We equip rehabilitation clinics. Their therapists still move the legs of stroke and spinal patients by hand, two to a patient, and tire before the patient does.
We need a treadmill gait trainer with body-weight support and two powered leg orthoses.

1. Volume: 60 a year.
2. Patients: adults of 1.5 to 2.0 m and up to 135 kg, with hips 350 to 460 mm broad.
3. Walking: up to 3.5 km/h on a surface at least 480 mm wide and 1,300 mm long, for about 1,000 hours a year.
4. Leg motion: hips from 10° back to 30° forward, knees from 0 to 70°, in step with the walking surface.
5. Support: a mean relief set between 25 and 75 kg that follows 80 mm of rise and fall. It must catch the whole patient if the legs give way.
6. Transfer: one helper pushes a wheelchair up to 700 mm wide to the place under the support. The patient is lifted from it, through at least 0.9 m.
7. Power failure: staff can lower the patient at no more than 0.25 m/s, and free the legs.
8. Hand supports: height adjustable by 180 mm; each takes 1,000 N.
9. Patient and helper can each stop the machine. Patient and therapist each have a screen.
10. Room: 4.0 m long by 1.9 m wide in use, access included, under a 3.0 m ceiling. Mass up to 750 kg.
11. Supply: 230 V, 50 Hz, 10 A socket. IEC 60601-1 applies.
12. Setting: indoors, wiped daily with disinfectant.

Our works cuts, bends, welds, machines, paints and assembles. Suppliers cast, forge, extrude, mould, form and print, and make upholstery and electronics.

## Design

**What a 135 kg patient asks**

The patient weighs 1,325 N, and all of it can hang from the support. At 3.5 km/h, with a stride of 1.33 m, a stride lasts 1.37 s. A year of 1,000 hours is then about 5.3 million steps, and the support moves at each one. The wheelchair must reach the spot where the powered legs later stand, so the legs have to get out of its way.

**One column, and a gate for the legs**

A portal over the belt would need a second pair of uprights: 55 kg of tube, standing where the helper works. One column is enough. Its two 60 × 140 × 4 uprights see 1,325 N × 0.872 m, or 11 MPa. It stands behind the patient's right shoulder, with its boom at 40° to the belt, and leaves the left side open.

Legs fixed behind the belt would need side entry and a boom that slews. Instead the legs hang on a gate, hinged to the column's back, that swings 160°. The left handrail post folds out 35° first. The chair then has a straight way 751 mm wide, between the right post's ring and the line of the left kerb.

A ramp of 1 in 12 would make the machine 4.7 m long. At 1 in 6 it is 3.54 m, but a patient and chair of 155 kg then take a push of 250 N. If the helper slips, the chair runs back, so before release the base must get a self-locking strap winch that draws it up and lets it down again; its place and supply have to be worked out.

**Relief that follows each step**

A 75 kg counterweight has inertia. With ±20 mm of movement at 1.46 steps a second it adds ±127 N. Springs above a moving pulley add 3 N per mm of rope, or ±60 N. Two springs of 6 N/mm work on a slide with 50 mm of stroke, which is 100 mm at the patient. A ball screw moves their upper plate. At mid travel they are compressed by 35 to 145 mm, and half their force reaches the rope: 21 to 88 kg. The highest mid-travel force is 1,740 N, against 1,790 N rated at the screw; at the end of the travel it is 2,040 N, within the screw's peak of 5,370 N.

If the legs give way, the slide meets two polyurethane buffers of 40 J each. From mid travel at the lowest relief, the fall brings about 52 J before contact. From the top of the travel it is 112 J, more than the buffers are rated for.

Wire rope would tire from bending at every step. The rope is 5 mm 12-strand HMPE of 24 kN, 18 times the patient's weight, on 89 mm pulleys.

**Lifting, and lowering in the dark**

The rope winds at a radius of 52.5 mm, so the patient asks 70 N m of the drum. A 400 W servo with a 100:1 gearbox gives 100 N m. Its brake shuts without power. A knob on the column pulls it open, and a centrifugal brake then holds the rotor to 3,900 rpm: 0.21 m/s on the rope.

**Hip and knee drives that stay slim**

A motor and reducer on the hip's axis, about 145 mm long, would reach 522 mm from the middle at the widest setting. The grip tube's inner side is at 506 mm. So each joint has a ball screw in the plane of the leg, driven by a 200 W servo through a toothed belt, and the hip's covers are 112 mm wide without pad and inset.

- **Hip:** 0.64 N m × 0.9 × 84.7 gives 48 N m rated and 144 N m peak at the least gearing. A straight leg of 22 kg at 30° asks 22 × 9.81 × 0.43 × 0.5 = 46 N m. The orthosis's own weight draws on the peak.
- **Knee:** 27 N m rated, 81 N m peak. Its fastest swing is about 253°/s over 55°, but 321°/s over the full 70°; the drive reaches 285°/s.

Each pivot is a 20 mm shaft in two 6004 bearings, one in each of two aluminium cheeks. Links and actuator housings are milled from 6061-T6, because their forks, bearing seats and slots must agree. A load cell at each rod end feels the patient's effort.

**Hips that float**

The pelvis must rise and fall without tilting. A vertical slide would rub under the legs' overhang. Four arms on bushed 16 mm pins form a parallelogram, which moves the hips from 752 to 1,116 mm above the belt. Two gas springs balance it, a jack screw trims them, and a lever locks the height for strapping in. A screw with left and right threads sets the hip width.

**Belt and base**

With friction of 0.3, the standing patient drags on the belt with 400 N. A 750 W servo gives 22 N m at the 80 mm roller, or 550 N. The belt slides on waxed phenolic laminate over plywood, on six rubber cushions.

**Making 60 a year**

Frames are S235 box tube, sawn and welded. Hinges are bored or reamed in line after welding. Skins are laser-cut and folded. The large housings are vacuum-formed ABS, 3 mm thick with 3° of draft. Hip covers and thigh shells come in handed shapes with inner bosses, so they are sintered in PA12 with 2.5 mm walls and need no tool. Motors, screws, bearings, rails, gas springs, sensors and screens are bought.

**Power, cables and stops**

All drives sit on one plate in the column, behind an isolating transformer of 2.2 kVA. Skins, liner and plate have earth leads of their own. The leg cables leave by a connector near the upper hinge, hang in a loop for the swing, and follow the gate and the upper arms. Two palm buttons and a wireless handset drop two contactors in series. Legs and belt run only with gate and post latched.

**Building and servicing it**

The base is welded and gets its ten feet. Deck, belt and rollers go in as one unit. The column is fitted out on the floor, lowered, and held by eight M16 screws. Electrical plate, liners, gate, pelvis unit, bench-built legs, pads, handrails and screens follow. A screwed hatch opens the belt drive. The rope is renewed yearly or at 1,000 hours.

**Check against the brief**

The changes due before release aren't in the model yet: it has no strap winch, for one, and still has the 40 J buffers under the lower stop.

- **Volume:** met; no piece needs a larger run.
- **Patients:** 135 kg met for hoisting: 70 of 100 N m at the drum, 11 of 235 MPa in the uprights. Hip breadth met, 314 to 514 mm between pads. Height met for average thighs: the orthosis reaches 490 mm, which a 2.0 m patient averages; 470 mm would end at about 1.92 m. A thigh longer than 490 mm doesn't fit, which rules out about half of 2.0 m patients: the thigh's slide needs more travel before release, from a shorter guide or a second stage, since a longer link would meet the knee at the shortest setting. At the shortest setting, 350 mm, the link's rounded end clears the knee's hub by 5 mm and its lever by 3 mm. The spreader clears a 2.0 m patient's head by 47 mm at mid travel, less the soles of the shoes.
- **Walking:** met; 544 × 1,511 mm of belt, and the drive has speed in hand at 3.5 km/h. Rope life is to be tested; that of gas springs, unloading springs and ball screws has to be worked out.
- **Leg motion:** range met; hips −15 to 35°, knees 0 to 80°. Speed missed for a 70° knee swing at 3.5 km/h: that drive must be geared 13% faster.
- **Support:** relief and travel met. The catch is missed: it fails from the top of the travel, where a fall brings 112 J to buffers rated for 80 J. Before release, longer ones under a raised stop must take this and what the patient adds while they give, without the springs closing solid first. Their length, and the pull that they leave on patient and winch, have to be worked out, and the catch must then be tested with a dummy.
- **Transfer:** chair width met, with 51 mm to spare in all. Lift met, 1.0 m. The helper's way up the ramp is missed until the base has its winch: the 250 N push is the weak spot, and the chair can run back.
- **Power failure:** lowering met by calculation, 0.21 m/s, or 0.23 without gearbox losses, of 0.25. The leg joints have no brakes, so staff can move them; the effort is to be tested.
- **Hand supports:** 220 mm of height, met. With 1,000 N at its tip the grip tube sees about 250 MPa. IEC 60601-1 asks a factor of 2.5 against breaking; in S355, 470 / 250 would give 1.9, so the tube is of 42CrMo4, hardened after bending and tempered to between 800 and 950 MPa, which gives at least 3.2. The riser governs: 864 N m on 45 × 4 mm of S355 is 178 MPa, a factor of 2.6. It, the height clamps, which hold by friction, and the folding post's joint are to be proof-loaded.
- **Stops and screens:** met; the patient's screen faces the patient from 760 mm ahead.
- **Room:** met while walking; 3.54 × 1.64 m and 2.68 m high with the gate shut. Width missed during transfer, when the folded post and the open gate take about 2.9 m. That has no cheap cure: can the clinics keep this width free while a patient comes and goes?
- **Mass:** estimated at 600 to 655 kg of the 750 allowed; to be weighed.
- **Supply:** not shown. The transformer's 2,200 VA is 9.6 A before its losses, and supplies and belt drive are rated for 2,450 W together. The draw while walking has to be worked out, and the drives limited to suit. The 48 V supply can give 3,000 W for 5 s; such peaks are to be tested against the fuses.
- **IEC 60601-1 and disinfectant:** to be tested. Covers, bearing seals and nut wipers are most of the sealing.

One more hazard stays open: a low pelvis unit must be raised before the gate swings, or an ankle cuff can meet the folded post. The gate's latch needs a lock that holds it shut until the unit is up.

design.py (build123d, millimetres) builds the pieces and their assembly, and ends with product, the parts list, where each made piece names the folder of its shop programs. Its other words: bodies: what moves as one, the first standing still; joins: how the copies of a body hold; joints: a tree, each at 0 in the pose drawn; stops: copies that meet at the end of a range; loops: pins that close a linkage; couples: gears, screws, belts and cables; springs: their two ends; cables: drawn only; order: each copy with the way it comes from, and how far; show: about six seconds of the product at work; carries: the load of its use; yearly: how many are made in a year; spec: the ratings, loads, sizes and flows of such a product; drives: what moves each axis; tools: tool points with their payload. Part 1 of 7:

FILE: design.py
"""Treadmill gait trainer: base, column with weight support, gate, pelvis carrier and two powered leg orthoses."""

import math
from collections import defaultdict
from contextlib import contextmanager
from functools import cache

from build123d import *

# The patient faces -y, +x is the patient's left, and the origin lies on the floor under the rope.

SIDES = (1, -1)
CLEAR = {3: 3.4, 4: 4.5, 5: 5.5, 6: 6.6, 8: 9, 10: 11, 12: 13.5, 16: 17.5}  # clearance holes by thread
PITCH = {3: 0.5, 4: 0.7, 5: 0.8, 6: 1, 8: 1.25, 10: 1.5, 12: 1.75, 16: 2, 20: 2.5}
SHAFT_F7 = {8: 0.02, 10: 0.02, 16: 0.03}  # journals in composite bushes are this much under size
COUNTERBORE = 11  # for M6 cap screws
LEAD_IN = 0.5  # chamfer on bores and shaft ends
PRESS = 0.03  # interference of pressed shafts and hubs
BOND = 0.1  # glue lines, and the play of seats that take retaining compound
UNDER = 0.02  # holes for dowels and bought bushes are reamed or bored this much under size
SHEET = 2  # steel covers
SHELL, SEAM = 3, 0.3  # formed covers, and the gap that each keeps from a joint
DRAFT = 3
BOSS = {6: (12, 10), 8: (16, 12), 10: (20, 20), 12: (20, 30)}  # hole and length of the tapped bosses that are welded flush into tube walls
KEYS = {5: (5, 3, 2.3), 6: (6, 3.5, 2.8), 8: (7, 4, 3.3)}  # DIN 6885 by width: height, depth in the shaft and in the hub

# Box sections: width, height, wall, corner radius
BEAM = (60, 140, 4, 8)
CROSS = (60, 30, 4, 6)
BAR = (60, 60, 4, 8)
SMALL_BAR = (30, 30, 3, 4)
TIE_BAR = (40, 60, 4, 8)

# Base
BASE_HALF, BASE_TOP, SKIRT_Z, COVER_BEND, TREAD_T = 455, 190, 50, 7, 3
NOSE_Y, SEAM_Y, REAR_Y, TREAD_X = -760, -560, 1160, 272
NOSE_EDGE, LID_T, LID_R, PANEL_R, PANEL_T = 14, 5, 425, 285, 5
HATCH_R, HATCH_Y, POLE_PAD = 265, -625, (50, 108, 4)  # the lid's opening over the motor, and the steel pad under the pole
TREAD_TOP, NOSE_TOP = BASE_TOP + TREAD_T, BASE_TOP + LID_T + SHELL
FRAME_Z, PLINTH_R, PLINTH_T = 20, 430, 5
BEAM_X, BEAM_FRONT = 350, -980
BEAM_IN, BEAM_OUT, BEAM_Z = BEAM_X - BEAM[0] / 2, BEAM_X + BEAM[0] / 2, BASE_TOP - BEAM[1] / 2
CROSS_YS, FRONT_BEAM_Y, FOOT_X = (-400, 250, 1040), -885, 250
TREAD_SCREWS, LID_SCREWS, REAR_SCREWS = (-500, -90, 330, 900, 1080), (-650, -800), (-200, 200)
TREAD_HOLE = 4.8  # ISO 273 coarse for M4, since the row is long
ROLLER_D, ROLLER_WALL, ROLLER_HALF, ROLLER_YS, ROLLER_Z = 80, 4, 282, (-600, 1000), 144.5
ROLLER_CROWN = (1, 140)  # each end is this much thinner, over this length, so that the belt keeps to the middle
AXLE_D, HUB_L, HUB_SPIGOT, HUB_KEY, TENSION_X = 25, 30, 45, (8, 25), 302
BELT_HALF, BELT_T = 277, 2.5
DECK, DECK_T, DECK_SINK = (315, -545, 945), 18, 2  # half width, front and rear end
DECK_FACE = (285, 2)  # half width and thickness of the waxed laminate that the belt slides on
DECK_TOP = ROLLER_Z + ROLLER_D / 2 - DECK_FACE[1]
CUSHION, CUSHION_X, CUSHION_YS, LEDGE = (30, 20), 298, (-450, 200, 850), (42, 50, 8)
BELT_MOTOR, BELT_MOTOR_X, MOTOR_FOOT = (-765, 115), 270, (45, 55)
DRIVE_PITCH, DRIVE_TEETH, DRIVE_WIDTH = 8, 30, 30  # HTD 8M, 1:1: 580 N of pull at the rated 22 N m, of 930 allowed
RAMP_HALF, RAMP_GRADE, RAMP_T, RAMP_LIP, RAMP_MAT = 400, 6, 3, 55, 3  # 1 in 6, for a chair that a helper pushes
KERB, KERB_SPAN, KERB_LEAD = 55, (15, 1020), 260  # height, ends along the slope, and the length over which it rises
GUARD, COVER_BAR_Y = (950, 1085, 6), 1070
LOOM_Y, LOOM_Z, LOOM_HOLE, PANEL_HOLE, RAIL_HOLE = 590, 78, 30, 30, 20  # cable holes

# Column, in its own frame: x along the boom from the rope to the column, y across it
BOOM_ANGLE, HEIGHT, COLUMN_HALF, COLUMN_R = 130, 2680, 180, 100
COLUMN_FACE, COLUMN_BACK, COLUMN_Z, BOOM_UNDER, THROAT_R = 800, 1070, 24, 2520, 120
LINER, LINER_R, LIP, LIP_R = 25, 18, 50, 2
UPRIGHT_Y = COLUMN_HALF - SHEET - BEAM[0] / 2
UPRIGHT_IN, UPRIGHT_X = UPRIGHT_Y - BEAM[0] / 2, COLUMN_FACE + SHEET + BEAM[1] / 2
UPRIGHT_BACK, BOOM_Z, BOOM_SPAN = UPRIGHT_X + BEAM[1] / 2, BOOM_UNDER + SHEET + BEAM[1] / 2, (10, 970)
FOOT_T, FOOT_BACK, OUTRIGGER_END, OUTRIGGER_TIE = 20, 1020, 965, 930
FOOT_TOP = BASE_TOP + 2 * FOOT_T
FOOT_BOLTS = [(x, s * y) for x, y in ((830, 80), (905, 80), (990, 30), (980, 90)) for s in SIDES]
FOOT_LOOM, EARTH_AT, BONDING_AT, BRIDGE_SCREWS = (865, 0), (945, -55), (945, 55), (600, 700)
SKIN_STUD, PLATE_STUD, LINER_STUD = (62, 375), (55, 310), (108, 310)  # earth studs
LINER_ZS, LINER_XS, TOP_XS = (330, 990, 1650, 2310), (200, 600), (100, 870)  # standoffs
ROPE_PLATE, ROPE_EYE, SPARE_EYE, ROPE_OUT = (330, 3), (56, 24), (330, -95), BOOM_UNDER - LINER - 8
RELEASE, SWITCH_AT, SWITCH_SCREW = (864, 1531), (45, 205), 24
INLET_AT, INLET_HOLE, INLET_SCREW = (-42, 300), (32, 27.5), 20  # IEC 60320 C14 inlet
CLINCH_HOLE, LOOM_OUT, LUG = 4.2, (-12, 1200), (12, 22, 1)
LOOM_AT, LOOM_WINDOW, LOOM_SCREW, LOOM_HOOD, LOOP_Z = (-48, 1200), (34, 70), 50, (43, 84, 20, 62), 980  # the connector for both legs
STRIP, STRIP_ZS, STRIP_SCREWS = (40, 3, 560), (34, 700, 1400, 2090), [(s * 11, z) for s in SIDES for z in (30, 280, 530)]  # behind the rear seam
NOSE_TAB, TAB_SCREW = (148, (4, 85), 6), (-160, 22)

# Weight support. The rope is 12-strand HMPE of 24 kN: 18 times the heaviest patient, and it bends at every step without wires to break
ROPE_D, SHEAVE_ROOT, SHEAVE_D, SHEAVE_W, SPACER_TUBE = 5, 89, 104, 18, (25, 2)
SHEAVE_BEARING, KEEPER_D, KEEPER_GAP, KEEPER_ANGLES = (20, 52, 15), 12, 2, (120, 60, 120)  # 6304
ROPE_R, SPRING_X, ROD_Y, ROD_D = (SHEAVE_ROOT + ROPE_D) / 2, 855, 80, 20
SHEAVE_XS = (ROPE_R, SPRING_X - 2 * ROPE_R, SPRING_X + 2 * ROPE_R)
BLOCK_T, BLOCK_HALF, BLOCK_SCREW, BLOCK_WINDOW = 20, 40, 30, (58, 42)
SHIM = 2  # picked to suit the gap between the welded tubes
BLOCK_SPAN = (SHIM - UPRIGHT_IN, UPRIGHT_IN)
ROD_Z, LOWER_Z, UPPER_Z, HEAD_Z, BUFFER_T = 1872, 1905, 2255, 2330, 5
UNLOAD_TRAVEL, PRELOAD_RANGE, PRELOAD_LEAD, ROD_COLLAR = 50, (-100, 10), 4, (32, 14)
BUSH, BUSH_FLANGE, BUSH_CIRCLE, BUSH_SINK = (32, 42), (54, 8), 43, 5.1  # LMF20UU
SLIDE_BUFFER, SLIDE_BUFFER_Y = (40, 30), 31
SLIDE_STOP_Z = LOWER_Z + BLOCK_T + UNLOAD_TRAVEL + SLIDE_BUFFER[1]
SEAT_T, SEAT_L, SPRING_GUIDE_D, SPRING_WINDOW, GUIDE_SKIRT = 2, 10, 41, 60, 7  # seats and guide leave the coils 0.5 a side, the slide's stop 3
SPRING_SPAN = (LOWER_Z + BLOCK_T + SEAT_T, UPPER_Z - SEAT_T)
SPRING = dict(wire=6, outer=54, active_coils=20, free_length=346, fitted_length=SPRING_SPAN[1] - SPRING_SPAN[0])  # 6 N/mm: 21 to 88 kg of relief at mid travel
PRELOAD_COLLAR_Z = UPPER_Z + BLOCK_T + BUSH_FLANGE[1] - BUSH[1] + PRELOAD_RANGE[0] - ROD_COLLAR[1]
ROPE_CELL, FORK_DROP, FORK_LEG, FORK_SPACER = (40, 20), 72, 65, 4
MOVING_SHEAVE_Z = LOWER_Z - ROPE_CELL[1] - FORK_DROP
DRUM_D, DRUM_SPAN, DRUM_BORE, DRUM_CAP, KEY = 100, (16, 72), 22, 4, (6, 36)
DRUM_PITCH, DRUM_GROOVE, DRUM_GUARD = 7, (2.1, 2), (57, 3, 65, 220, 330)  # the groove's floor and depth; the guard's radius, section, start and sweep
DRUM_R, DRUM_OUT = (DRUM_D + ROPE_D) / 2, DRUM_D + 2 * DRUM_GROOVE[1]
ROPE_STOP, ROPE_BEND, ROPE_ANCHOR, ROPE_TURNS = (14, 6), 20, -35, 5  # 5.6 turns as drawn, and 2.9 still on the drum with the rope paid out
KEYWAY = DRUM_BORE / 2 + KEYS[KEY[0]][2]
WINCH, WINCH_T, WINCH_BOLT, WINCH_BODY, LIMIT_BOX = (961, -DRUM_R, 1470), 10, 35, 122, (50, 36)  # the rope meets the drum within 0.6 deg of square
HOIST_RANGE = (-900, 100)
WINCH_AXIS, WINCH_TOP, WINCH_ROTOR_D, WINCH_RATIO = -78, 223, 14, 100  # the motor's axis from the output face, and its rear flange
GOVERNOR, GOVERNOR_HUB = (58, 28, 6), (50, 30, 38)  # the centrifugal brake's drum: diameter, height, flange; its shoes' and hub's diameters, and height
SPREADER_Z, SPREADER_HALF, SPREADER_BAR, HANGER, HARNESS_PIN = 2212, 170, 30, (120, 14, 6), (14, 24)
ROPE_SLOT, ROPE_THROAT = (14, 8), 42  # half length and width of the slot, in which the bar tilts 35 deg about the rope's eye; the eye's length
SHOULDER = (10, 8, 13)  # ISO 7379: shoulder, thread and its length

# Electrical plate: each unit's width, height and depth, and the (y, z) of its copies
PANEL_X, PANEL_SIZE = UPRIGHT_BACK - TIE_BAR[0], (108, 280, 1420, 4)
UNITS = {
    "Transformer": ((200, 200, 96), [(0, 388)]),
    "Mains filter": ((50, 80, 40), [(-75, 544)]),
    "Contactor": ((45, 80, 75), [(10, 544), (65, 544)]),
    "Drive supply": ((124, 225, 75), [(-38, 766)]),
    "Control supply": ((55, 194, 34), [(68, 766)]),
    "Brake chopper": ((30, 90, 75), [(-13.5, 1110)]),
    "Servo drive": ((44, 120, 75), [(-78, 965), (-26, 965), (26, 965), (78, 965), (26, 1125), (78, 1125)]),
    "Belt drive": ((70, 120, 75), [(-66, 1125)]),
    "Computer": ((110, 150, 55), [(-20, 1315)]),
}
EAR = (12, 2)  # mounting ears of the units
STOP_BOARD, STOP_BOARD_AT, BOARD_T, BOARD_GAP, BOARD_HOLE = (70, 90), (72, 1245), 1.6, 5, 3.2

# Gate
HINGE_X, HINGE_BLOCK, HINGE_H, HINGE_PIN, GATE_BUSH = 1160, 70, 66, 25, (30, 38, 2)
GATE_ZS, GATE_Y, GATE_RANGE = (700, 1392), 1150, (0, 160)
GATE_PEG, SHUT_PEG, OPEN_PEG_R = (20, 60), (95, -48), 65  # the pegs that end the swing
LATCH = (150, -26, 12)  # the plunger: radius, angle from the gate's leg and diameter
LATCH_PLATE_T, LATCH_LUG_T, PLUNGER = 20, 20, (20, 33)  # the plunger's thread and its length
SENSOR_REACH = 22  # from the axis of the left post's plunger to its sensor's plug
GATE_SWITCH, SWITCH_LEAD_AT, SWITCH_HOLE = (12, 40), (-55, 545), 12.5  # it reports the plunger home; its lead enters the rear skin here
HINGE_FLOAT = 0.3  # the upper pin stands this much proud of its knuckle, and the lower as much sunk, for the lever to clamp
GATE_MITRE = (BOOM_ANGLE - 90) / 2
HINGE = (HINGE_X * math.cos(math.radians(BOOM_ANGLE)), HINGE_X * math.sin(math.radians(BOOM_ANGLE)))
GATE_LEG = (GATE_Y - HINGE[1]) / math.sin(math.radians(2 * GATE_MITRE))
GATE_KNEE_X = HINGE[0] + GATE_LEG * math.cos(math.radians(2 * GATE_MITRE))
BRACKET_ZS = [z - HINGE_H - GATE_BUSH[2] for z in GATE_ZS]
DUCT, DUCT_SPAN, GATE_TIE = (40, 40, 2, 4), (-400, -70), 200
BAR_PLUG, BAR_BOLT = 20, 14
MAST, MAST_Y, MAST_SPAN = (40, 120, 4, 8), 1125, (640, 1480)
MAST_COVER = (85, (990, 1290), (575, 1540), 75, 35)  # half width, y, z, corner and edge radius
MAST_STANDOFFS, MAST_SLOT = [(1150, 880), (1150, 1230)], 42

# Parallelogram
ARM_ZS, ARM_YS, ARM_H, ARM_T, ARM_TAIL, LIFT_RANGE = (1060, 1390), (550, 1085), 44, 12, 75, (-25, 15)
ARM_L, ARM_X = ARM_YS[1] - ARM_YS[0], MAST[0] / 2 + 1.2
ARM_PIN, ARM_BUSH, LIFT_STOP = 16, (18, 24, 1), (60, 12)
LIFT_LOCK, LOCK_SLEEVE = (75, 70), (20, 60)  # the height lock: radius and angle from the upper pivot
GAS_LEVER, GAS_FOOT, GAS_X, GAS_PIN, GAS_EYE = (70, 34), (1130, 785), 51, (20, 10), 12  # the lever: radius, and angle under the arm
GAS_SLOT, JACK, JACK_SEAT, MAST_PLUG = (-26, 5), (12, 200), 5, 20  # the jack screw lets the springs out to their full length, and trims the balance
TIE_Y, TIE, TIE_SCREW, HANDLE = 760, (170, 30), 40, (130, 85, 16)

# Pelvis unit
PELVIS_COVER = (250, (325, 600), (990, 1460), (100, 170), 78)  # half width, y, z, lower and upper corner radius, edge radius
PELVIS_POST, PELVIS_SPAN, PELVIS_BOLTS = (40, 60, 4, 8), (1030, 1420), (1110, 1290, 1345)
PLATE_HALF, PLATE_SPAN, PLATE_T = 220, (1068, 1425), 12
PLATE_BACK = ARM_YS[0] - PELVIS_POST[1] / 2
PLATE_Y = PLATE_BACK - PLATE_T
RAIL_ZS, RAIL_HOLES, PROFILE, PROFILE_SEAT = (1150, 1370), range(-180, 181, 60), (420, 20, 17.5), 9  # size 20 profile rail
CARRIAGE, CARRIAGE_HOLE = (92, 44, 30), (25, 16)  # the long type
SLIDE_X, SLIDE_HALF, SLIDE_T, SLIDE_SPAN, WIDTH_RANGE = 130, 35, 10, (1095, 1395), (-70, 30)
SLIDE_Y = PLATE_Y - CARRIAGE[2] - SLIDE_T
WIDTH_SCREW, WIDTH_LEAD, WIDTH_JOURNAL, END_T, NUT_EAR = (432, 1290), 4, 12, 15, 26  # Tr16 x 4
WIDTH_PLAY = 0.5  # at each of the screw's shoulders; the lock clamps its journal
WHEEL_D, WHEEL_SPAN, LOCK_KNOB = 88, (254, 278), (46, 964)
CROSS_ARM_Y, CROSS_ARM, CROSS_BOLT = 283, (50, 15), 14
FRONT_STANDOFFS, REAR_STANDOFFS = [(0, 1320), (-140, 1082), (140, 1082)], [(s * 150, z) for s in SIDES for z in (1110, 1320)]
PAD_Y, PAD_T, PAD_BOARD, PAD_RANGE = 240, 48, 4, (-85, 15)
PELVIS_PAD, BACK_PAD = (285, 285, 70, 1220), (190, 270, 50, 1515)  # width, height, corner radius, height above the floor
PAD_BULGE = 0.045  # of each side's length
STEM_D, STEM_L, GUIDE_TUBE, GUIDE_FRONT, GUIDE_CLAMP = 25, 175, (38.1, 6.35), 262, 285  # the guide is 1 1/2 x 1/4 inch tube
GUIDE_FLANGE, GUIDE_SCREW = (44, 80, 8), (14, 30)
BACK_BLOCK, BACK_POST, BACK_ROD, BACK_FOOT_Z, BACK_RANGE = (438, PLATE_Y), (488, 24), (458, 12), 1398, (-10, 150)
BACK_TOP = BACK_PAD[3] + GUIDE_FLANGE[1] / 2 + BACK_RANGE[1]

# Legs, in a frame at the hip: y to the rear, z up
HIP_X, HIP_Z, THIGH = 305, 1165, 360
HIP_RANGE, KNEE_RANGE, THIGH_RANGE, SHANK_RANGE = (-15, 35), (0, 80), (-10, 130), (0, 120)
CHEEK_X, CHEEK_T, CHEEK_R, LINK, HUB_R = 32, 10, 34, 29.9, 20
CHEEK_OUT = CHEEK_X + CHEEK_T
PIVOT_BEARING, ENCODER_R = (20, 42, 12), 27.5  # 6004
HIP_PIN, HIP_TRUNNION, KNEE_PIN, KNEE_TRUNNION = (28, -70), (141, -43), (-41, 29), (-46, 125)  # the knee's from the knee
FORK_SLOT, FORK_R, ROD_PIN, THIGH_SLOT, SHANK_SLOT = 12.2, 12, 8, 8.2, 6.2
HIP_BLOCK = (40, (-40, 38))  # depth and height of the block between the hip cheeks
HIP_BLOCK_SCREWS, HIP_DOWELS = [(CROSS_ARM_Y, z) for z in (-12, 1, 14)], [(CROSS_ARM_Y, z) for z in (-26, 28)]
DOWEL_SLOT = (8.05, 0.5)  # the cheek's slot for the lower dowel: width, and room each way toward the other dowel
THIGH_BAR_END, GUIDE_SPAN, GUIDE_HALF, THIGH_STOP_Z, THIGH_CLAMP_Z = -325, (-192, -108), 28, -182, -166
GUIDE_BORE, GUIDE_SCREWS = 30, [(s * 21.5, z) for s in SIDES for z in (-120, -150)]
SHANK_END, SHANK_TUBE, SHANK_TOP, SHANK_STOP, SHANK_KNOB = -300, (36, 36, 3, 3), -114, (8, -123), (-3, -176)  # from the knee
LIFTER_Z, LIFTER_REACH, LIFTER_ARM, LIFTER_BAR = -102, 170, (20, 8), (14, 228)
TICK, TICK_STEP, TICK_YS = (1, 0.3), 10, (-13, -7)  # width and depth of the scales' ticks
CUFF_X, CUFF_H, CUFF_FLAT, STRAP_SLOT = -150, 50, 20, (5, 26)
CUFF_ROD, CUFF_HOLE, CUFF_BEND = 12, 12.5, 20  # square bar, so that a cuff can't turn; each clamp's screw takes up the room left for the bent bar
THIGH_CUFF, CALF_CUFF, ANKLE_CUFF = (85, 85, -228, 4), (60, 56, -140, 3), (50, 56, -276, 3)  # half width, back, height, thickness
CUFF_SCREWS, HOLDER = [(-9, 11), (9, 11), (0, -11)], (36, 26, 36, 10)  # the holder, and its rod from the bow
COLLAR, COLLAR_ROD_X, THIGH_ROD_X, ROD_CLAMP = (25, 44, 20), 28, CHEEK_X - CUFF_HOLE + CUFF_ROD / 2, (8, 14)
JOINT_BOARD, HIP_BOARD, KNEE_BOARD = (48, 28), (130, 18), (2, -288)
COVER_WALL, HIP_HALF, HIP_EDGE, THIGH_HALF, THIGH_EDGE, INSET_T = 2.5, 56, 22, 50, 30, 2
HIP_OUTLINE = [(0, 0, 55), (26, -150, -95), (160, -122, 40), (215, -115, 47), (280, -45, 40), (275, 16, 45)]  # circles: y, z, radius
THIGH_OUTLINE = [(-6, -360, 66), (2, -143, 56), (-75, -172, 85), (-40, -290, 100)]
HIP_INSET = [(5, 3, 24), (75, -118, -92), (185, -45, 35), (262, 8, 22)]
THIGH_INSET = [(-6, -352, 33), (-38, -212, 34)]
HIP_COVER_SCREWS, THIGH_COVER_SCREWS = [(70, 4), (215, 4)], [(-28, -208), (-14, -318)]
PAD_DIMPLE, BAND_HOLE = (24, 2), (5, -250)  # in the middle of each hip pad; in the seam at the thigh's front
HIP_PAD, THIGH_BAND, COVER_SINK = (82, 82, 26, 22), (21, 1), 8.5  # the band that stands out round the thigh's shell: half width and height
THIGH_KNOB, KNOB_WELL = 30, (70, 43)  # the thigh knob's stud; diameter and floor of the well that sinks it, clear of the hip cover
HIP_VENTS = [[(y + u, z - 10 * k) for u in (-14, 14)] for y, z in ((164, -58), (212, -42)) for k in range(6)]
HIP_LOOM, SLIDE_LOOM, LEG_LOOM_HOLE = (245, 12), (19, 1205), 20  # cable holes

# Leg actuator, in a frame at its trunnion: z along the screw
NUT_BEARING, HOUSING_HALF, HOUSING_T, MOTOR_Y, MOTOR_Z = (30, 47, 9), 31.5, 22, -65, -3  # 7906
SERVO = (60, 95, 50, 70, 14)  # 200 W: flange, length, pilot, bolt circle, shaft
SERVO_SOCKET, BELT_TAKE_UP = (17, 9), 0.8  # the motor slides this much each way, to tension its belt
SCREW_D, SCREW_LEAD, SCREW_L, BALL_NUT = 12, 5, 146, (24, 40, 10, 32)  # nut: body, flange, its thickness, bolt circle
GUARD_BORE, GUARD_WALL, GUARD_EAR, NUT_GUARD_TOP = 45, 1.5, 3, 40  # the guards of belt and nut
SLEEVE_TOP, SLEEVE_END, SLEEVE_STUB, LEG_TEETH, TRUNNION_BUSH = 23, -37, 20, 24, (8, 10, 5)
ROD_END_L, LOAD_CELL, CELL_STUD, STOP_RING = 32, (20, 22), 10, 4

# Handrails, pole and screens
POST_Y, POST_X, POST, POST_BEND, POST_R = 490, 520, (57, 3), 40, 105  # the least radius that this tube bears
POST_RING, RING_SCREW, RING_SINK = (116, 26), (18, 37), (17.5, 11)
SOCKET, SOCKET_TOP, SOCKET_WIRE = (65, 100), TREAD_TOP + 0.5, (-12, 12)  # the block under each post, and its cable hole
SOCKET_X, POST_START, POST_KNEE, POST_TOP = BEAM_OUT + SOCKET[0] / 2, 140, 226, 800
SEAT_FOOT, SHOE_FOOT, SHOE_MITRE, SHOE_SOLE, SHOE_W, SHOE_GAP = 100, 77, 25, 63, 80, 1
SHOE_SPAN = (SHOE_GAP - SOCKET[0] / 2, SHOE_GAP - SOCKET[0] / 2 + SHOE_W)
SHOE_SLOT, SHOE_SCREW = (16, 87), (25, 122)  # width and roof of the gas spring's slot; y and z of the screw that sets the post upright
FOLD_RANGE, FOLD_PIVOT, FOLD_PIN, FOLD_STOP, FOLD_LATCH = (0, 35), (12.5, 92), 20, (36, 16), (8, 158)  # the left post folds outward
FOLD_CHEEK, FOLD_PLAY = (20, (70, 186), 88), 0.25  # thickness, height and reach
STAY_Y, STAY_LEVER, STAY_ANCHOR, STAY_HOLE = -24, (30, -38), (-140, 82), (38, 78)  # the fold's gas spring; the beam's hole and its height
STAY_LUG, STAY_DOWEL = (6, 11), 50  # the lugs' thickness and end radius, and the length of the shoe's pin
STAY_PLAY = 0.5  # on each side of the gas spring's eye, between the welded lugs' spacers
POST_COLLAR, RISER, RISER_SLEEVE, RAIL_RANGE = (70, 752, 828), (45, 4), (52, 988), (-160, 60)
SLEEVE_WALL, COLLAR_TURN = 3.4, 35
RAIL_KEY, KEY_HOLE, KEY_SPAN, KEY_PLUG, RISER_STOP = (25, 25, 3, 4), 25.2, (435, 735), 40, (100, 30)  # the stop's length and floor
RAIL, RAIL_Z, RAIL_SPAN, RAIL_PLUG = (50, 50, 3, 4), 1158, (-430, 30), 80
GRIP_PIN, GRIP_PINS = (8, 40), (RAIL_SPAN[0] + 25, RAIL_SPAN[0] + 55)  # two dowels through plug and grip
GRIP_TUBE, GRIP_D, GRIP_Y, GRIP_BEND, GRIP_R, GRIP_L, GRIP_RISE = (28, 5), 37, -695, 64, 56, 285, 40
STOP_Y, STOP_BOX, SADDLE = -585, (86, 22, 26, 90), (44, 50, 40)
POLE_AT, POLE, POLE_SPAN, POLE_SLEEVE, POLE_FLANGE = (BEAM_X, -925), (45, 2), (590, 1820), (66, 5, 696), (120, 14)
POLE_SCREWS, POLE_CLAMPS = [(a * 14, b * 43) for a in SIDES for b in SIDES], (620, 665)
SCREEN, SCREEN_HUMP, VESA = (600, 365, 18), (470, 290, 24), 50
UPPER_SCREEN, LOWER_SCREEN = (128, -760, 2048, 100), (640, -925, 1190, -42)  # middle of the face, and the way it looks
UPPER_ELBOW, LOWER_ELBOW = (455, -745), (470, -890)
HANDSET_AT, HANDSET_Z, HANDSET = (62, -28), 948, (28, 140)

# ---------------------------------------------------------------- features

CUT = Mode.SUBTRACT
X, Y, Z = Vector(1, 0, 0), Vector(0, 1, 0), Vector(0, 0, 1)


def plane(axis, at):
    """The plane across an axis. Its points are (y, z) across X, (x, z) across Y and (x, y) across Z."""
    return {"X": Plane.YZ.offset(at), "Y": Plane.XZ.offset(-at), "Z": Plane.XY.offset(at)}[axis]


def about(half, middle=0):
    return middle - half, middle + half


def corners(u, v, middle=(0, 0)):
    return [(middle[0] + a * u, middle[1] + b * v) for a in SIDES for b in SIDES]


def polar(r, degrees, middle=(0, 0)):
    return middle[0] + r * math.cos(math.radians(degrees)), middle[1] + r * math.sin(math.radians(degrees))


def wrap(circles, inset=0):
    """The face inside a band laid anticlockwise round circles (u, v, radius); a negative radius bends it inward."""
    rings = [(Vector(u, v), r - inset) for u, v, r in circles]
    runs = []
    for (a, ra), (b, rb) in zip(rings, rings[1:] + rings[:1]):
        along, lean = (b - a).normalized(), (ra - rb) / (b - a).length
        out = along * lean + Vector(along.Y, -along.X) * math.sqrt(1 - lean**2)
        runs.append((a + out * ra, b + out * rb))
    edges = []
    for (start, end), (following, _) in zip(runs, runs[1:] + runs[:1]):
        edges.append(Edge.make_line(start, end))
        if (following - end).length > 1e-6:
            edges.append(Edge.make_tangent_arc(end, end - start, following))
    return Face(Wire(edges))


def outline(points):
    """The face inside corners (u, v) or (u, v, radius)."""
    with BuildSketch() as sketch:
        Polygon(*[p[:2] for p in points], align=None)
        for u, v, r in (p for p in points if len(p) > 2):
            fillet(sketch.vertices().sort_by_distance((u, v, 0))[0], r)
    return sketch.face()


def oblong(u, v, r=0):
    """A rectangle over the spans u and v."""
    with BuildSketch() as sketch:
        with Locations((sum(u) / 2, sum(v) / 2)):
            size = abs(u[1] - u[0]), abs(v[1] - v[0])
            RectangleRounded(*size, r) if r else Rectangle(*size)
    return sketch.face()


def slot(a, b, width):
    return wrap([(*a, width / 2), (*b, width / 2)])


def slab(face, axis, span, mode=Mode.ADD):
    """Extrudes a face along an axis over a span."""
    low, high = sorted(span)
    extrude(plane(axis, low) * face, amount=high - low, dir={"X": X, "Y": Y, "Z": Z}[axis], mode=mode)


def block(x, y, z, mode=Mode.ADD, r=0):
    slab(oblong(x, y, r), "Z", z, mode)


def rounds(axis, points, d, span, mode=Mode.ADD):
    """Cylinders along an axis."""
    with Locations(plane(axis, sum(span) / 2)), Locations(*points):
        Cylinder(d / 2, abs(span[1] - span[0]), mode=mode)


def holes(axis, points, d, span):
    rounds(axis, points, d, span, CUT)


def blind_hole(start, way, d, depth):
    """A reamed hole that ends in the drill's point."""
    with Locations(Plane(start, z_dir=way)):
        Cylinder(d / 2, depth, align=(Align.CENTER, Align.CENTER, Align.MIN), mode=CUT)
        with Locations((0, 0, depth)):
            Cone(d / 2, 0, 0.3 * d, align=(Align.CENTER, Align.CENTER, Align.MIN), mode=CUT)


def seat(axis, point, d, span):
    """A bore with a lead-in at the mouth, the first of span."""
    way = math.copysign(1, span[1] - span[0]) * (-1 if axis == "Y" else 1)
    holes(axis, [point], d, span)
    with Locations(plane(axis, span[0]).offset(way * LEAD_IN / 2)), Locations(point):
        Cone(*(d / 2 + LEAD_IN, d / 2)[:: int(way)], LEAD_IN, mode=CUT)


def square_hole(axis, point, side, span):
    slab(oblong(about(side / 2, point[0]), about(side / 2, point[1])), axis, span, CUT)


def turned(steps, bores=(), edge=LEAD_IN):
    """A body of revolution about z. Steps and bores are (diameter, from, to), rising; ends and mouths are chamfered."""
    def side(rows, e):
        line = [(d / 2, z) for d, *span in rows for z in span]
        (r0, z0), (r1, z1) = line[0], line[-1]
        first = [(r0 - e, z0), (r0, z0 + abs(e))] if r0 and e else [line[0]]
        last = [(r1, z1 - abs(e)), (r1 - e, z1)] if r1 and e else [line[-1]]
        return first + line[1:-1] + last

    inside = side(bores or [(0, steps[0][1], steps[-1][2])], -edge)
    revolve(Plane.XZ * Face(Wire.make_polygon(side(steps, edge) + inside[::-1])), Axis.Z)


def box_tube(section, axis, middle, span, lying=False):
    w, h, wall, r = section
    w, h = (h, w) if lying else (w, h)
    slab(oblong(about(w / 2, middle[0]), about(h / 2, middle[1]), r), axis, span)
    slab(oblong(about(w / 2 - wall, middle[0]), about(h / 2 - wall, middle[1]), r - wall), axis, span, CUT)


def round_tube(d, wall, axis, middle, span):
    rounds(axis, [middle], d, span)
    holes(axis, [middle], d - 2 * wall, span)


def mitre(x, angle, keep):
    """Cuts a tube along x through (x, 0), by the plane x + y tan(angle); keep is the side that stays."""
    split(bisect_by=Plane((x, 0, 0), z_dir=Vector(1, -math.tan(math.radians(angle))) * keep))


def folded(u, v, t, r):
    """Section of a sheet that runs along v = v[1] from u[0], and folds down at u[1] to v[0]."""
    s = math.copysign(1, u[1] - u[0])
    return outline([(u[0], v[1]), (u[1], v[1], r + t), (u[1], v[0]), (u[1] - s * t, v[0]), (u[1] - s * t, v[1] - t, r), (u[0], v[1] - t)])


def dome(face, axis, rim, top, edge, draft=0):
    """A solid that rises from a face at rim to a flat top, with a rounded edge."""
    way = {"X": X, "Y": Y, "Z": Z}[axis] * math.copysign(1, top - rim)
    base = plane(axis, rim) * face
    base = base if base.normal_at().dot(way) > 0 else -base
    solid = Solid.extrude_taper(base, way * abs(top - rim), draft) if draft else Solid.extrude(base, way * abs(top - rim))
    return solid.fillet(edge, solid.faces().sort_by(Axis((0, 0, 0), way))[-1].edges())


def ring_of(u, v, r, inset=0):
    """A rectangle with corners of one radius, or of a lower and an upper one."""
    a, b = r if isinstance(r, tuple) else (r, r)
    return wrap([(u[0] + a, v[0] + a, a), (u[1] - a, v[0] + a, a), (u[1] - b, v[1] - b, b), (u[0] + b, v[1] - b, b)], inset)


def barrel(w, h, r, bulge):
    """A rectangle whose sides bulge by a share of their length."""
    u, v = w / 2 - bulge * h, h / 2 - bulge * w
    with BuildSketch() as sketch:
        with BuildLine():
            for s in SIDES:
                ThreePointArc((s * u, -s * v), (s * w / 2, 0), (s * u, s * v))
                ThreePointArc((s * u, s * v), (0, s * h / 2), (-s * u, s * v))
        make_face()
        fillet(sketch.vertices(), r)
    return sketch.face()


def bent(moves, start, heading, toward):
    """The centre line of a rod or tube in one plane: lengths, and bends (angle, radius) toward one side or from it."""
    at, way, axis, edges = Vector(start), Vector(heading), Axis((0, 0, 0), Vector(heading).cross(Vector(toward))), []
    for move in moves:
        if isinstance(move, tuple):
            angle, r = move
            end = at + way.rotate(axis, angle / 2) * 2 * r * abs(math.sin(math.radians(angle / 2)))
            edges.append(Edge.make_tangent_arc(at, way, end))
            way = way.rotate(axis, angle)
        else:
            end = at + way * move
            edges.append(Edge.make_line(at, end))
        at = end
    return Wire(edges)


def swept(path, d, wall=0):
    with BuildSketch(Plane(path @ 0, z_dir=path % 0)) as section:
        Circle(d / 2)
        if wall:
            Circle(d / 2 - wall, mode=CUT)
    sweep(section.sketch, path)


def hexagon(flats, span, mode=Mode.ADD):
    with BuildSketch() as sketch:
        RegularPolygon(flats / 2, 6, major_radius=False)
    slab(sketch.face(), "Z", span, mode)


def strut(a, b, width, height):
    """A round-edged link from a to b."""
    a, b = Vector(a), Vector(b)
    section = Plane(a, x_dir=Z.cross(b - a), z_dir=b - a) * oblong(about(width / 2), about(height / 2), min(width, height) / 4)
    extrude(section, amount=(b - a).length, dir=b - a)


def mirrored(piece, about_plane=Plane.YZ):
    with BuildPart() as part:
        add(piece.mirror(about_plane))
    return part.part


COLUMN = Rot(0, 0, BOOM_ANGLE)


def on_floor(x, y):
    """A point of the column's frame in the product's."""
    return polar(y, BOOM_ANGLE + 90, polar(x, BOOM_ANGLE))


def along_boom(world_x, y):
    """Where the line y of the column's frame meets the plane world_x."""
    return (world_x + y * math.sin(math.radians(BOOM_ANGLE))) / math.cos(math.radians(BOOM_ANGLE))


# ---------------------------------------------------------------- base frame


def side_beam(s):
    with BuildPart() as part:
        box_tube(BEAM, "Y", (0, BEAM_Z), (BEAM_FRONT, REAR_Y))
        top = (BASE_TOP, BASE_TOP - BEAM[2])
        holes("Z", [(0, y) for y in TREAD_SCREWS + LID_SCREWS], 4, top)
        holes("X", [(ROLLER_YS[0], ROLLER_Z)], CLEAR[10], (-s * BEAM[0], 0))
        holes("X", [(ROLLER_YS[0], ROLLER_Z)], 18, (s * BEAM[0], 0))  # for the driver
        holes("X", [(LOOM_Y, LOOM_Z)], LOOM_HOLE, about(BEAM[0]))
        if s > 0:
            holes("Z", [(x, POLE_AT[1] + y) for x, y in POLE_SCREWS], BOSS[6][0], top)
            holes("Z", [(0, POLE_AT[1])], LOOM_HOLE, top)
            holes("X", [(POST_Y + STAY_Y, STAY_HOLE[1])], STAY_HOLE[0], about(BEAM[0]))
    return part.part


def make_left_beam():
    return side_beam(1)


def make_right_beam():
    return side_beam(-1)


def make_end_beam():
    with BuildPart() as part:
        box_tube(BEAM, "X", (0, BEAM_Z), about(BEAM_IN))
        holes("Y", [(s * TENSION_X, ROLLER_Z) for s in SIDES], CLEAR[10], (-BEAM[0], 0))
        holes("Y", [(s * TENSION_X, ROLLER_Z) for s in SIDES], 18, (BEAM[0], 0))  # for the driver
        holes("Z", [(x, 0) for x in REAR_SCREWS], BOSS[6][0], (BASE_TOP, BASE_TOP - BEAM[2]))
        holes("Y", [(x, BEAM_Z) for x in REAR_SCREWS], 4, (BEAM[0] / 2, BEAM[0] / 2 - BEAM[2]))
    return part.part


def cross_tube(half, feet, screws=()):
    with BuildPart() as part:
        box_tube(CROSS, "X", (0, FRAME_Z + CROSS[1] / 2), about(half))
        holes("Z", [(s * feet, 0) for s in SIDES], BOSS[12][0], (FRAME_Z, SKIRT_Z))
        if screws:
            holes("Z", [(x, 0) for x in screws], BOSS[8][0], (SKIRT_Z, SKIRT_Z - CROSS[2]))
    return part.part


def make_cross_tube():
    return cross_tube(PLINTH_R - PLINTH_T, FOOT_X)


def make_motor_tube():
    return cross_tube(BEAM_OUT, FOOT_X / 2, [BELT_MOTOR_X - MOTOR_FOOT[0]])


def make_outrigger_tie():
    return cross_tube(COLUMN_HALF - 10, UPRIGHT_IN - 20)


def screw_boss(d):
    """It is tapped into its hole until its end, on z = 0, lies flush. The chamfer takes the weld, which is dressed flush."""
    hole, length = BOSS[d]
    with BuildPart() as part:
        turned([(hole, -length, 0)], [(d, -length, 0)], 0)
        chamfer(part.edges().filter_by(GeomType.CIRCLE).group_by(SortBy.RADIUS)[-1], 1)
    return part.part


def make_cover_boss():
    return screw_boss(6)


def make_motor_boss():
    return screw_boss(8)


def make_foot_boss():
    return screw_boss(12)


PLINTH_PATH = [REAR_Y - NOSE_Y, (180, PLINTH_R - PLINTH_T / 2), REAR_Y - NOSE_Y]


def make_plinth():
    with BuildPart() as part:
        for r, mode in ((PLINTH_R, Mode.ADD), (PLINTH_R - PLINTH_T, CUT)):
            slab(nose_plan(r, REAR_Y), "Z", (FRAME_Z, SKIRT_Z), mode)
    return part.part


def outrigger(side):
    root = along_boom(-BEAM_OUT, side * UPRIGHT_Y)
    with BuildPart() as part:
        box_tube(BEAM, "X", (0, BEAM_Z), (root - BEAM[0], OUTRIGGER_END))
        mitre(root, BOOM_ANGLE - 180, 1)
        if side > 0:
            holes("Z", [(x, 0) for x in BRIDGE_SCREWS], 4, (BASE_TOP, BASE_TOP - BEAM[2]))
    return part.part


def make_front_outrigger():
    return outrigger(1)


def make_rear_outrigger():
    return outrigger(-1)


def column_plate(bolt):
    half, front = COLUMN_HALF - SHEET, COLUMN_FACE + SHEET
    plan = [(front, half, 4), (UPRIGHT_BACK + 20, half, 10), (FOOT_BACK, half - 60, 10)]
    with BuildPart() as part:
        slab(outline(plan + [(x, -y, r) for x, y, r in plan[::-1]]), "Z", (0, FOOT_T))
        holes("Z", FOOT_BOLTS, bolt, (0, FOOT_T))
        holes("Z", [FOOT_LOOM], 60, (0, FOOT_T))
    return part.part


def make_seat_plate():
    return column_plate(16)


def make_ledge():
    with BuildPart() as part:
        slab(oblong((BEAM_IN - LEDGE[0], BEAM_IN), about(LEDGE[1] / 2)), "Z", (-LEDGE[2], 0))
        holes("Z", [(CUSHION_X, 0)], 8, (-LEDGE[2], 0))
    return part.part


def make_axle_ledge():
    with BuildPart() as part:
        slab(oblong((ROLLER_HALF + 8, BEAM_IN), about(LEDGE[1] / 2)), "Z", (-LEDGE[2], 0))
    return part.part


def make_cover_bar():
    with BuildPart() as part:
        box_tube(SMALL_BAR, "X", (0, BASE_TOP - SMALL_BAR[1] / 2), about(BEAM_IN))
    return part.part


RING_SCREWS, SOCKET_BORE = corners(*RING_SCREW), POST[0] + 0.5


def post_socket(foot, span=about(SOCKET[0] / 2)):
    """About the post, with x outward. The post's ring is bolted on its top."""
    with BuildPart() as part:
        block(span, about(SOCKET[1] / 2), (foot, SOCKET_TOP))
        seat("Z", (0, 0), SOCKET_BORE, (SOCKET_TOP, POST_START - 1))
        holes("Z", RING_SCREWS, 10, (SOCKET_TOP, SOCKET_TOP - 26))
        holes("Z", [(SOCKET_WIRE[0], 0)], SOCKET_WIRE[1], (foot, POST_START))
    return part.part


def make_post_seat():
    return post_socket(SEAT_FOOT)


STAY_PIN = polar(*STAY_LEVER, FOLD_PIVOT)


def make_post_shoe():
    """Its sloping foot lets it turn away from the beam. Its side covers the plunger all through the fold, so that the plunger goes home only in its hole."""
    inner, outer = SHOE_SPAN
    with BuildPart() as part:
        add(post_socket(SHOE_SOLE, SHOE_SPAN))
        split(bisect_by=Plane((0, 0, SHOE_FOOT), z_dir=Z.rotate(Axis.Y, SHOE_MITRE)))
        block(SHOE_SPAN, about(SHOE_SLOT[0] / 2, STAY_Y), (SHOE_SOLE, SHOE_SLOT[1]), CUT)
        holes("Y", [FOLD_PIVOT], FOLD_PIN + 0.05, about(SOCKET[1] / 2))
        blind_hole((STAY_PIN[0], -SOCKET[1] / 2, STAY_PIN[1]), Y, GAS_PIN[1] - UNDER, STAY_DOWEL + 3)
        blind_hole((FOLD_LATCH[0], SOCKET[1] / 2, FOLD_LATCH[1]), -Y, LATCH[2] + 0.2, LATCH[2] + 2)
        holes("X", [SHOE_SCREW], 10, SHOE_SPAN)
        holes("X", [SHOE_SCREW], CLEAR[10], (inner + 28, outer))
    return part.part


def make_stay_lug():
    root, (x, z), (t, r) = BEAM_IN - SOCKET_X, STAY_ANCHOR, STAY_LUG
    with BuildPart() as part:
        slab(wrap([(x, z, r), (root, z - 20, 0), (root, z + 20, 0)]), "Y", about(t / 2))
        holes("Y", [STAY_ANCHOR], SHOULDER[0] + 0.4, about(t / 2))
    return part.part


FOLD_STOP_AT = polar(FOLD_STOP[0], 90 - FOLD_RANGE[1], polar(SHOE_SPAN[1] - FOLD_PIVOT[0] + FOLD_STOP[1] / 2, -FOLD_RANGE[1], FOLD_PIVOT))
FOLD_GAP = SOCKET[1] / 2 + FOLD_PLAY


def make_fold_cheek():
    """Both are drilled, reamed and tapped in line after welding, in a jig that lies on the beam's face."""
    t, (low, high), reach = FOLD_CHEEK
    half, shoulder = SOCKET[0] / 2, FOLD_STOP_AT[1] + 20
    with BuildPart() as part:
        slab(outline([(-half, low), (reach, low, 10), (reach, shoulder, 15), (half, shoulder, 10), (half, high, 10), (-half, high)]), "Y", about(t / 2))
        holes("Y", [FOLD_PIVOT], FOLD_PIN - UNDER, about(t / 2))
        holes("Y", [FOLD_STOP_AT], FOLD_STOP[1] - UNDER, about(t / 2))
        holes("Y", [FOLD_LATCH], PLUNGER[0], about(t / 2))
    return part.part


# ---------------------------------------------------------------- treadmill

ROLLER_BEARING = (AXLE_D, 52, 15)  # 6205
ROLLER_BORE = ROLLER_D - 2 * ROLLER_WALL + 1
ROLLER_BEARING_X = ROLLER_HALF - HUB_L


def make_roller_tube():
    half, (fall, taper) = ROLLER_HALF - 3, ROLLER_CROWN
    with BuildPart() as part:
        turned([(ROLLER_D - fall, -half, 2 - half), (ROLLER_D, taper - half, half - taper), (ROLLER_D - fall, half - 2, half)],
               [(ROLLER_BORE, -half, -ROLLER_BEARING_X), (ROLLER_BORE - 1, -ROLLER_BEARING_X, ROLLER_BEARING_X), (ROLLER_BORE, ROLLER_BEARING_X, half)])
    return part.part


def roller_hub(spigot):
    """The bearing goes in from the inner end, z = 0."""
    steps = [(ROLLER_BORE + 2 * PRESS, 0, HUB_L - 3), (ROLLER_D - ROLLER_CROWN[0], HUB_L - 3, HUB_L)] + [(HUB_SPIGOT, HUB_L, HUB_L + spigot)] * bool(spigot)
    with BuildPart() as part:
        turned(steps, [(ROLLER_BEARING[1], 0, ROLLER_BEARING[2]), (44, ROLLER_BEARING[2], ROLLER_BEARING[2] + 2),
                (AXLE_D + 3, ROLLER_BEARING[2] + 2, HUB_L + spigot)])
    return part.part


def make_roller_hub():
    return roller_hub(0)


HUB_KEY_Z, HUB_KEY_FLOOR = HUB_L + 18, HUB_SPIGOT / 2 - KEYS[HUB_KEY[0]][1]
HUB_KEY_ENDS = about((HUB_KEY[1] - HUB_KEY[0]) / 2, HUB_KEY_Z)


def make_drive_hub():
    """Its key is smaller than DIN 6885 has for a solid shaft, since the spigot is hollow."""
    with BuildPart() as part:
        add(roller_hub(35))
        slab(slot(*[(0, z) for z in HUB_KEY_ENDS], HUB_KEY[0]), "X", (-HUB_SPIGOT, -HUB_KEY_FLOOR), CUT)
    return part.part


def make_roller_axle():
    with BuildPart() as part:
        turned([(AXLE_D, -BEAM_IN, -ROLLER_BEARING_X), (AXLE_D + 5, -ROLLER_BEARING_X, ROLLER_BEARING_X), (AXLE_D, ROLLER_BEARING_X, BEAM_IN)])
        for s in SIDES:
            holes("Z", [(0, 0)], 10, (s * BEAM_IN, s * (BEAM_IN - 24)))
    return part.part


def make_tension_axle():
    with BuildPart() as part:
        turned([(AXLE_D, 1 - BEAM_IN, -ROLLER_BEARING_X), (AXLE_D + 5, -ROLLER_BEARING_X, ROLLER_BEARING_X), (AXLE_D, ROLLER_BEARING_X, BEAM_IN - 1)])
        holes("Y", [(0, s * TENSION_X) for s in SIDES], 10, about(AXLE_D))
    return part.part


def make_deck():
    with BuildPart() as part:
        block(about(DECK[0]), DECK[1:], (-DECK_T, 0), r=10)
        screws = [(s * CUSHION_X, y) for s in SIDES for y in CUSHION_YS]
        holes("Z", screws, CLEAR[8], (-DECK_T, 0))
        holes("Z", screws, 16, (-DECK_SINK, 0))
    return part.part


def make_deck_face():
    with BuildPart() as part:
        block(about(DECK_FACE[0]), DECK[1:], (0, DECK_FACE[1]), r=10)
    return part.part


def make_motor_bracket():
    y, z = BELT_MOTOR
    with BuildPart() as part:
        slab(outline([(-65, 0), (6, 0, 14), (6, z - SKIRT_Z + 52), (0, z - SKIRT_Z + 52), (0, 6, 8), (-65, 6)]), "Y", about(MOTOR_FOOT[1] + 20))
        holes("X", [(0, z - SKIRT_Z)], 50, (0, 6))
        holes("X", corners(26, 26, (0, z - SKIRT_Z)), CLEAR[6], (0, 6))
        for s in SIDES:  # slots, to tighten the belt
            slab(slot((-MOTOR_FOOT[0], s * MOTOR_FOOT[1] - 4), (-MOTOR_FOOT[0], s * MOTOR_FOOT[1] + 4), CLEAR[8]), "Z", (0, 6), CUT)
    return part.part


# ---------------------------------------------------------------- base covers


def nose_plan(r, rear):
    with BuildSketch() as sketch:
        with BuildLine():
            Polyline((-r, NOSE_Y), (-r, rear), (r, rear), (r, NOSE_Y))
            ThreePointArc((r, NOSE_Y), (0, NOSE_Y - r), (-r, NOSE_Y))
        make_face()
    return sketch.face()


BRIDGE_X = TREAD_T + COVER_BEND - BASE_HALF  # where the bridge meets the right tread


def side_cover(s):
    with BuildPart() as part:
        slab(folded((s * TREAD_X, s * BASE_HALF), (SKIRT_Z, TREAD_TOP), TREAD_T, COVER_BEND), "Y", (SEAM_Y, REAR_Y))
        top = (BASE_TOP, TREAD_TOP)
        holes("Z", [(s * BEAM_X, y) for y in TREAD_SCREWS], TREAD_HOLE, top)
        block((s * (BEAM_OUT - 1), s * BASE_HALF), about(SOCKET[1] / 2 + 1, POST_Y), (SKIRT_Z, TREAD_TOP), CUT)
    return part.part

def make_left_tread():
    """Its skirt is open where the post folds out, and where a hand reaches the post's latch"""
    front = POST_Y - FOLD_GAP - FOLD_CHEEK[0] - 3
    with BuildPart() as part:
        add(side_cover(1))
        block((SOCKET_X + 5, BASE_HALF), about(POST_RING[0] / 2 + 2, POST_Y), (SKIRT_Z, TREAD_TOP), CUT)
        block((-BRIDGE_X - 3, BASE_HALF), (front, front + 240), (SKIRT_Z, TREAD_TOP), CUT)
    return part.part


def tread_gap():
    """The plan of what the bridge and the column take from the right tread."""
    edge = COLUMN_HALF + 1
    front, rear = on_floor(along_boom(-BASE_HALF, edge), edge), on_floor(along_boom(-BASE_HALF, -edge), -edge)
    throat = (BRIDGE_X, (COLUMN_FACE - 1 - BRIDGE_X * math.cos(math.radians(BOOM_ANGLE))) / math.sin(math.radians(BOOM_ANGLE)))
    heel = on_floor(along_boom(BRIDGE_X, -edge), -edge)
    return [(-BASE_HALF, front[1] - 14), (BRIDGE_X, front[1] - 14), throat, on_floor(COLUMN_FACE - 1, -edge), heel, (BRIDGE_X, rear[1] + 2),
            (-BASE_HALF, rear[1] + 2)]


def make_right_tread():
    with BuildPart() as part:
        add(side_cover(-1))
        slab(outline(tread_gap()), "Z", (SKIRT_Z, TREAD_TOP), CUT)
    return part.part


def make_bridge_cover():
    fold = COLUMN_HALF - SHEET - COVER_BEND
    root = along_boom(BRIDGE_X - 0.5, fold)
    apex = (BRIDGE_X - 0.5 - (COLUMN_FACE - 1) * math.cos(math.radians(BOOM_ANGLE))) / -math.sin(math.radians(BOOM_ANGLE))
    with BuildPart() as part:
        slab(folded((apex, COLUMN_HALF), (SKIRT_Z, BASE_TOP + SHEET), SHEET, COVER_BEND), "X", (root, COLUMN_FACE - 1))
        slab(outline([(root, fold), (root, apex), (COLUMN_FACE - 1, apex)]), "Z", (BASE_TOP, BASE_TOP + SHEET), CUT)
        holes("Z", [(x, UPRIGHT_Y) for x in BRIDGE_SCREWS], CLEAR[4], (BASE_TOP, BASE_TOP + SHEET))
    return part.part


HATCH_SCREWS = [p for s in SIDES for p in ((s * (HATCH_R + 10), SEAM_Y - 40), polar(HATCH_R + 10, s * 30 - 90, (0, NOSE_Y)))]
POLE_HOLES = [(POLE_AT[0] + x, POLE_AT[1] + y) for x, y in POLE_SCREWS]


def make_nose_lid():
    top = (BASE_TOP, BASE_TOP + LID_T)
    with BuildPart() as part:
        slab(nose_plan(LID_R + 10, SEAM_Y - 1), "Z", top)
        holes("Z", [(s * BEAM_X, y) for s in SIDES for y in LID_SCREWS], CLEAR[4], top)
        holes("Z", POLE_HOLES, CLEAR[6], top)
        holes("Z", [POLE_AT], LOOM_HOLE + 9, top)
        slab(nose_plan(HATCH_R, HATCH_Y), "Z", top, CUT)
        holes("Z", HATCH_SCREWS, 4, top)
    return part.part


def nose_form(inset, below=0):
    grown = below * math.tan(math.radians(DRAFT))
    plan = slot((0, NOSE_Y), (0, SEAM_Y + 40), 2 * (BASE_HALF - inset + grown))
    return dome(plan, "Z", SKIRT_Z - below, NOSE_TOP - inset, NOSE_EDGE - inset, DRAFT)


def nose_windows():
    """For the hatch, and for the pole's pad."""
    return [nose_plan(PANEL_R + 1, SEAM_Y + 20), oblong(about(POLE_PAD[0] / 2 + 1, POLE_AT[0]), about(POLE_PAD[1] / 2 + 1, POLE_AT[1]), 11)]


def make_nose_cover():
    top = (NOSE_TOP - SHELL, NOSE_TOP)
    with BuildPart() as part:
        add(nose_form(0))
        add(nose_form(SHELL), mode=CUT)
        split(bisect_by=plane("Y", SEAM_Y - 1))
        holes("Z", [(s * BEAM_X, y) for s in SIDES for y in LID_SCREWS], CLEAR[4], top)
        for window in nose_windows():
            slab(window, "Z", top, CUT)
    return part.part


def make_nose_panel():
    """The hatch over the motor and its belt."""
    span = (BASE_TOP + LID_T, BASE_TOP + LID_T + PANEL_T)
    with BuildPart() as part:
        slab(nose_plan(PANEL_R, SEAM_Y - 2), "Z", span)
        holes("Z", HATCH_SCREWS, CLEAR[4], span)
    return part.part


REAR_BEAM_Y = REAR_Y - BEAM[0] / 2


def make_rear_cover():
    with BuildPart() as part:
        block(about(TREAD_X - 1), (GUARD[0], REAR_Y), (BASE_TOP, TREAD_TOP), r=3)
        holes("Z", [(x, REAR_BEAM_Y) for x in REAR_SCREWS], CLEAR[6], (BASE_TOP, TREAD_TOP))
    return part.part


def make_belt_guard():
    """It stiffens the rear cover from the cover bar forward, and lies on both treads."""
    with BuildPart() as part:
        block(about(TREAD_X + 8), GUARD[:2], (TREAD_TOP, TREAD_TOP + GUARD[2]), r=3)
    return part.part


def make_rear_plate():
    span = (REAR_Y, REAR_Y + SHEET)
    with BuildPart() as part:
        slab(outline([(-BASE_HALF, SKIRT_Z), (BASE_HALF, SKIRT_Z), (BASE_HALF, TREAD_TOP, 10), (-BASE_HALF, TREAD_TOP, 10)]), "Y", span)
        holes("Y", [(x, BEAM_Z) for x in REAR_SCREWS], CLEAR[4], span)
        holes("Y", [(s * TENSION_X, ROLLER_Z) for s in SIDES], 20, span)
    return part.part


RAMP_Z, RAMP_KNEE = TREAD_TOP, REAR_Y + 10
RAMP_RUN, RAMP_SLOPE = RAMP_Z * RAMP_GRADE, math.degrees(math.atan(1 / RAMP_GRADE))
RAMP_L, RAMP_FLAT = math.hypot(RAMP_RUN, RAMP_Z), RAMP_HALF - 2 * RAMP_T
RAMP_PLACE = Pos(0, RAMP_KNEE, RAMP_Z) * Rot(-RAMP_SLOPE, 0, 0)
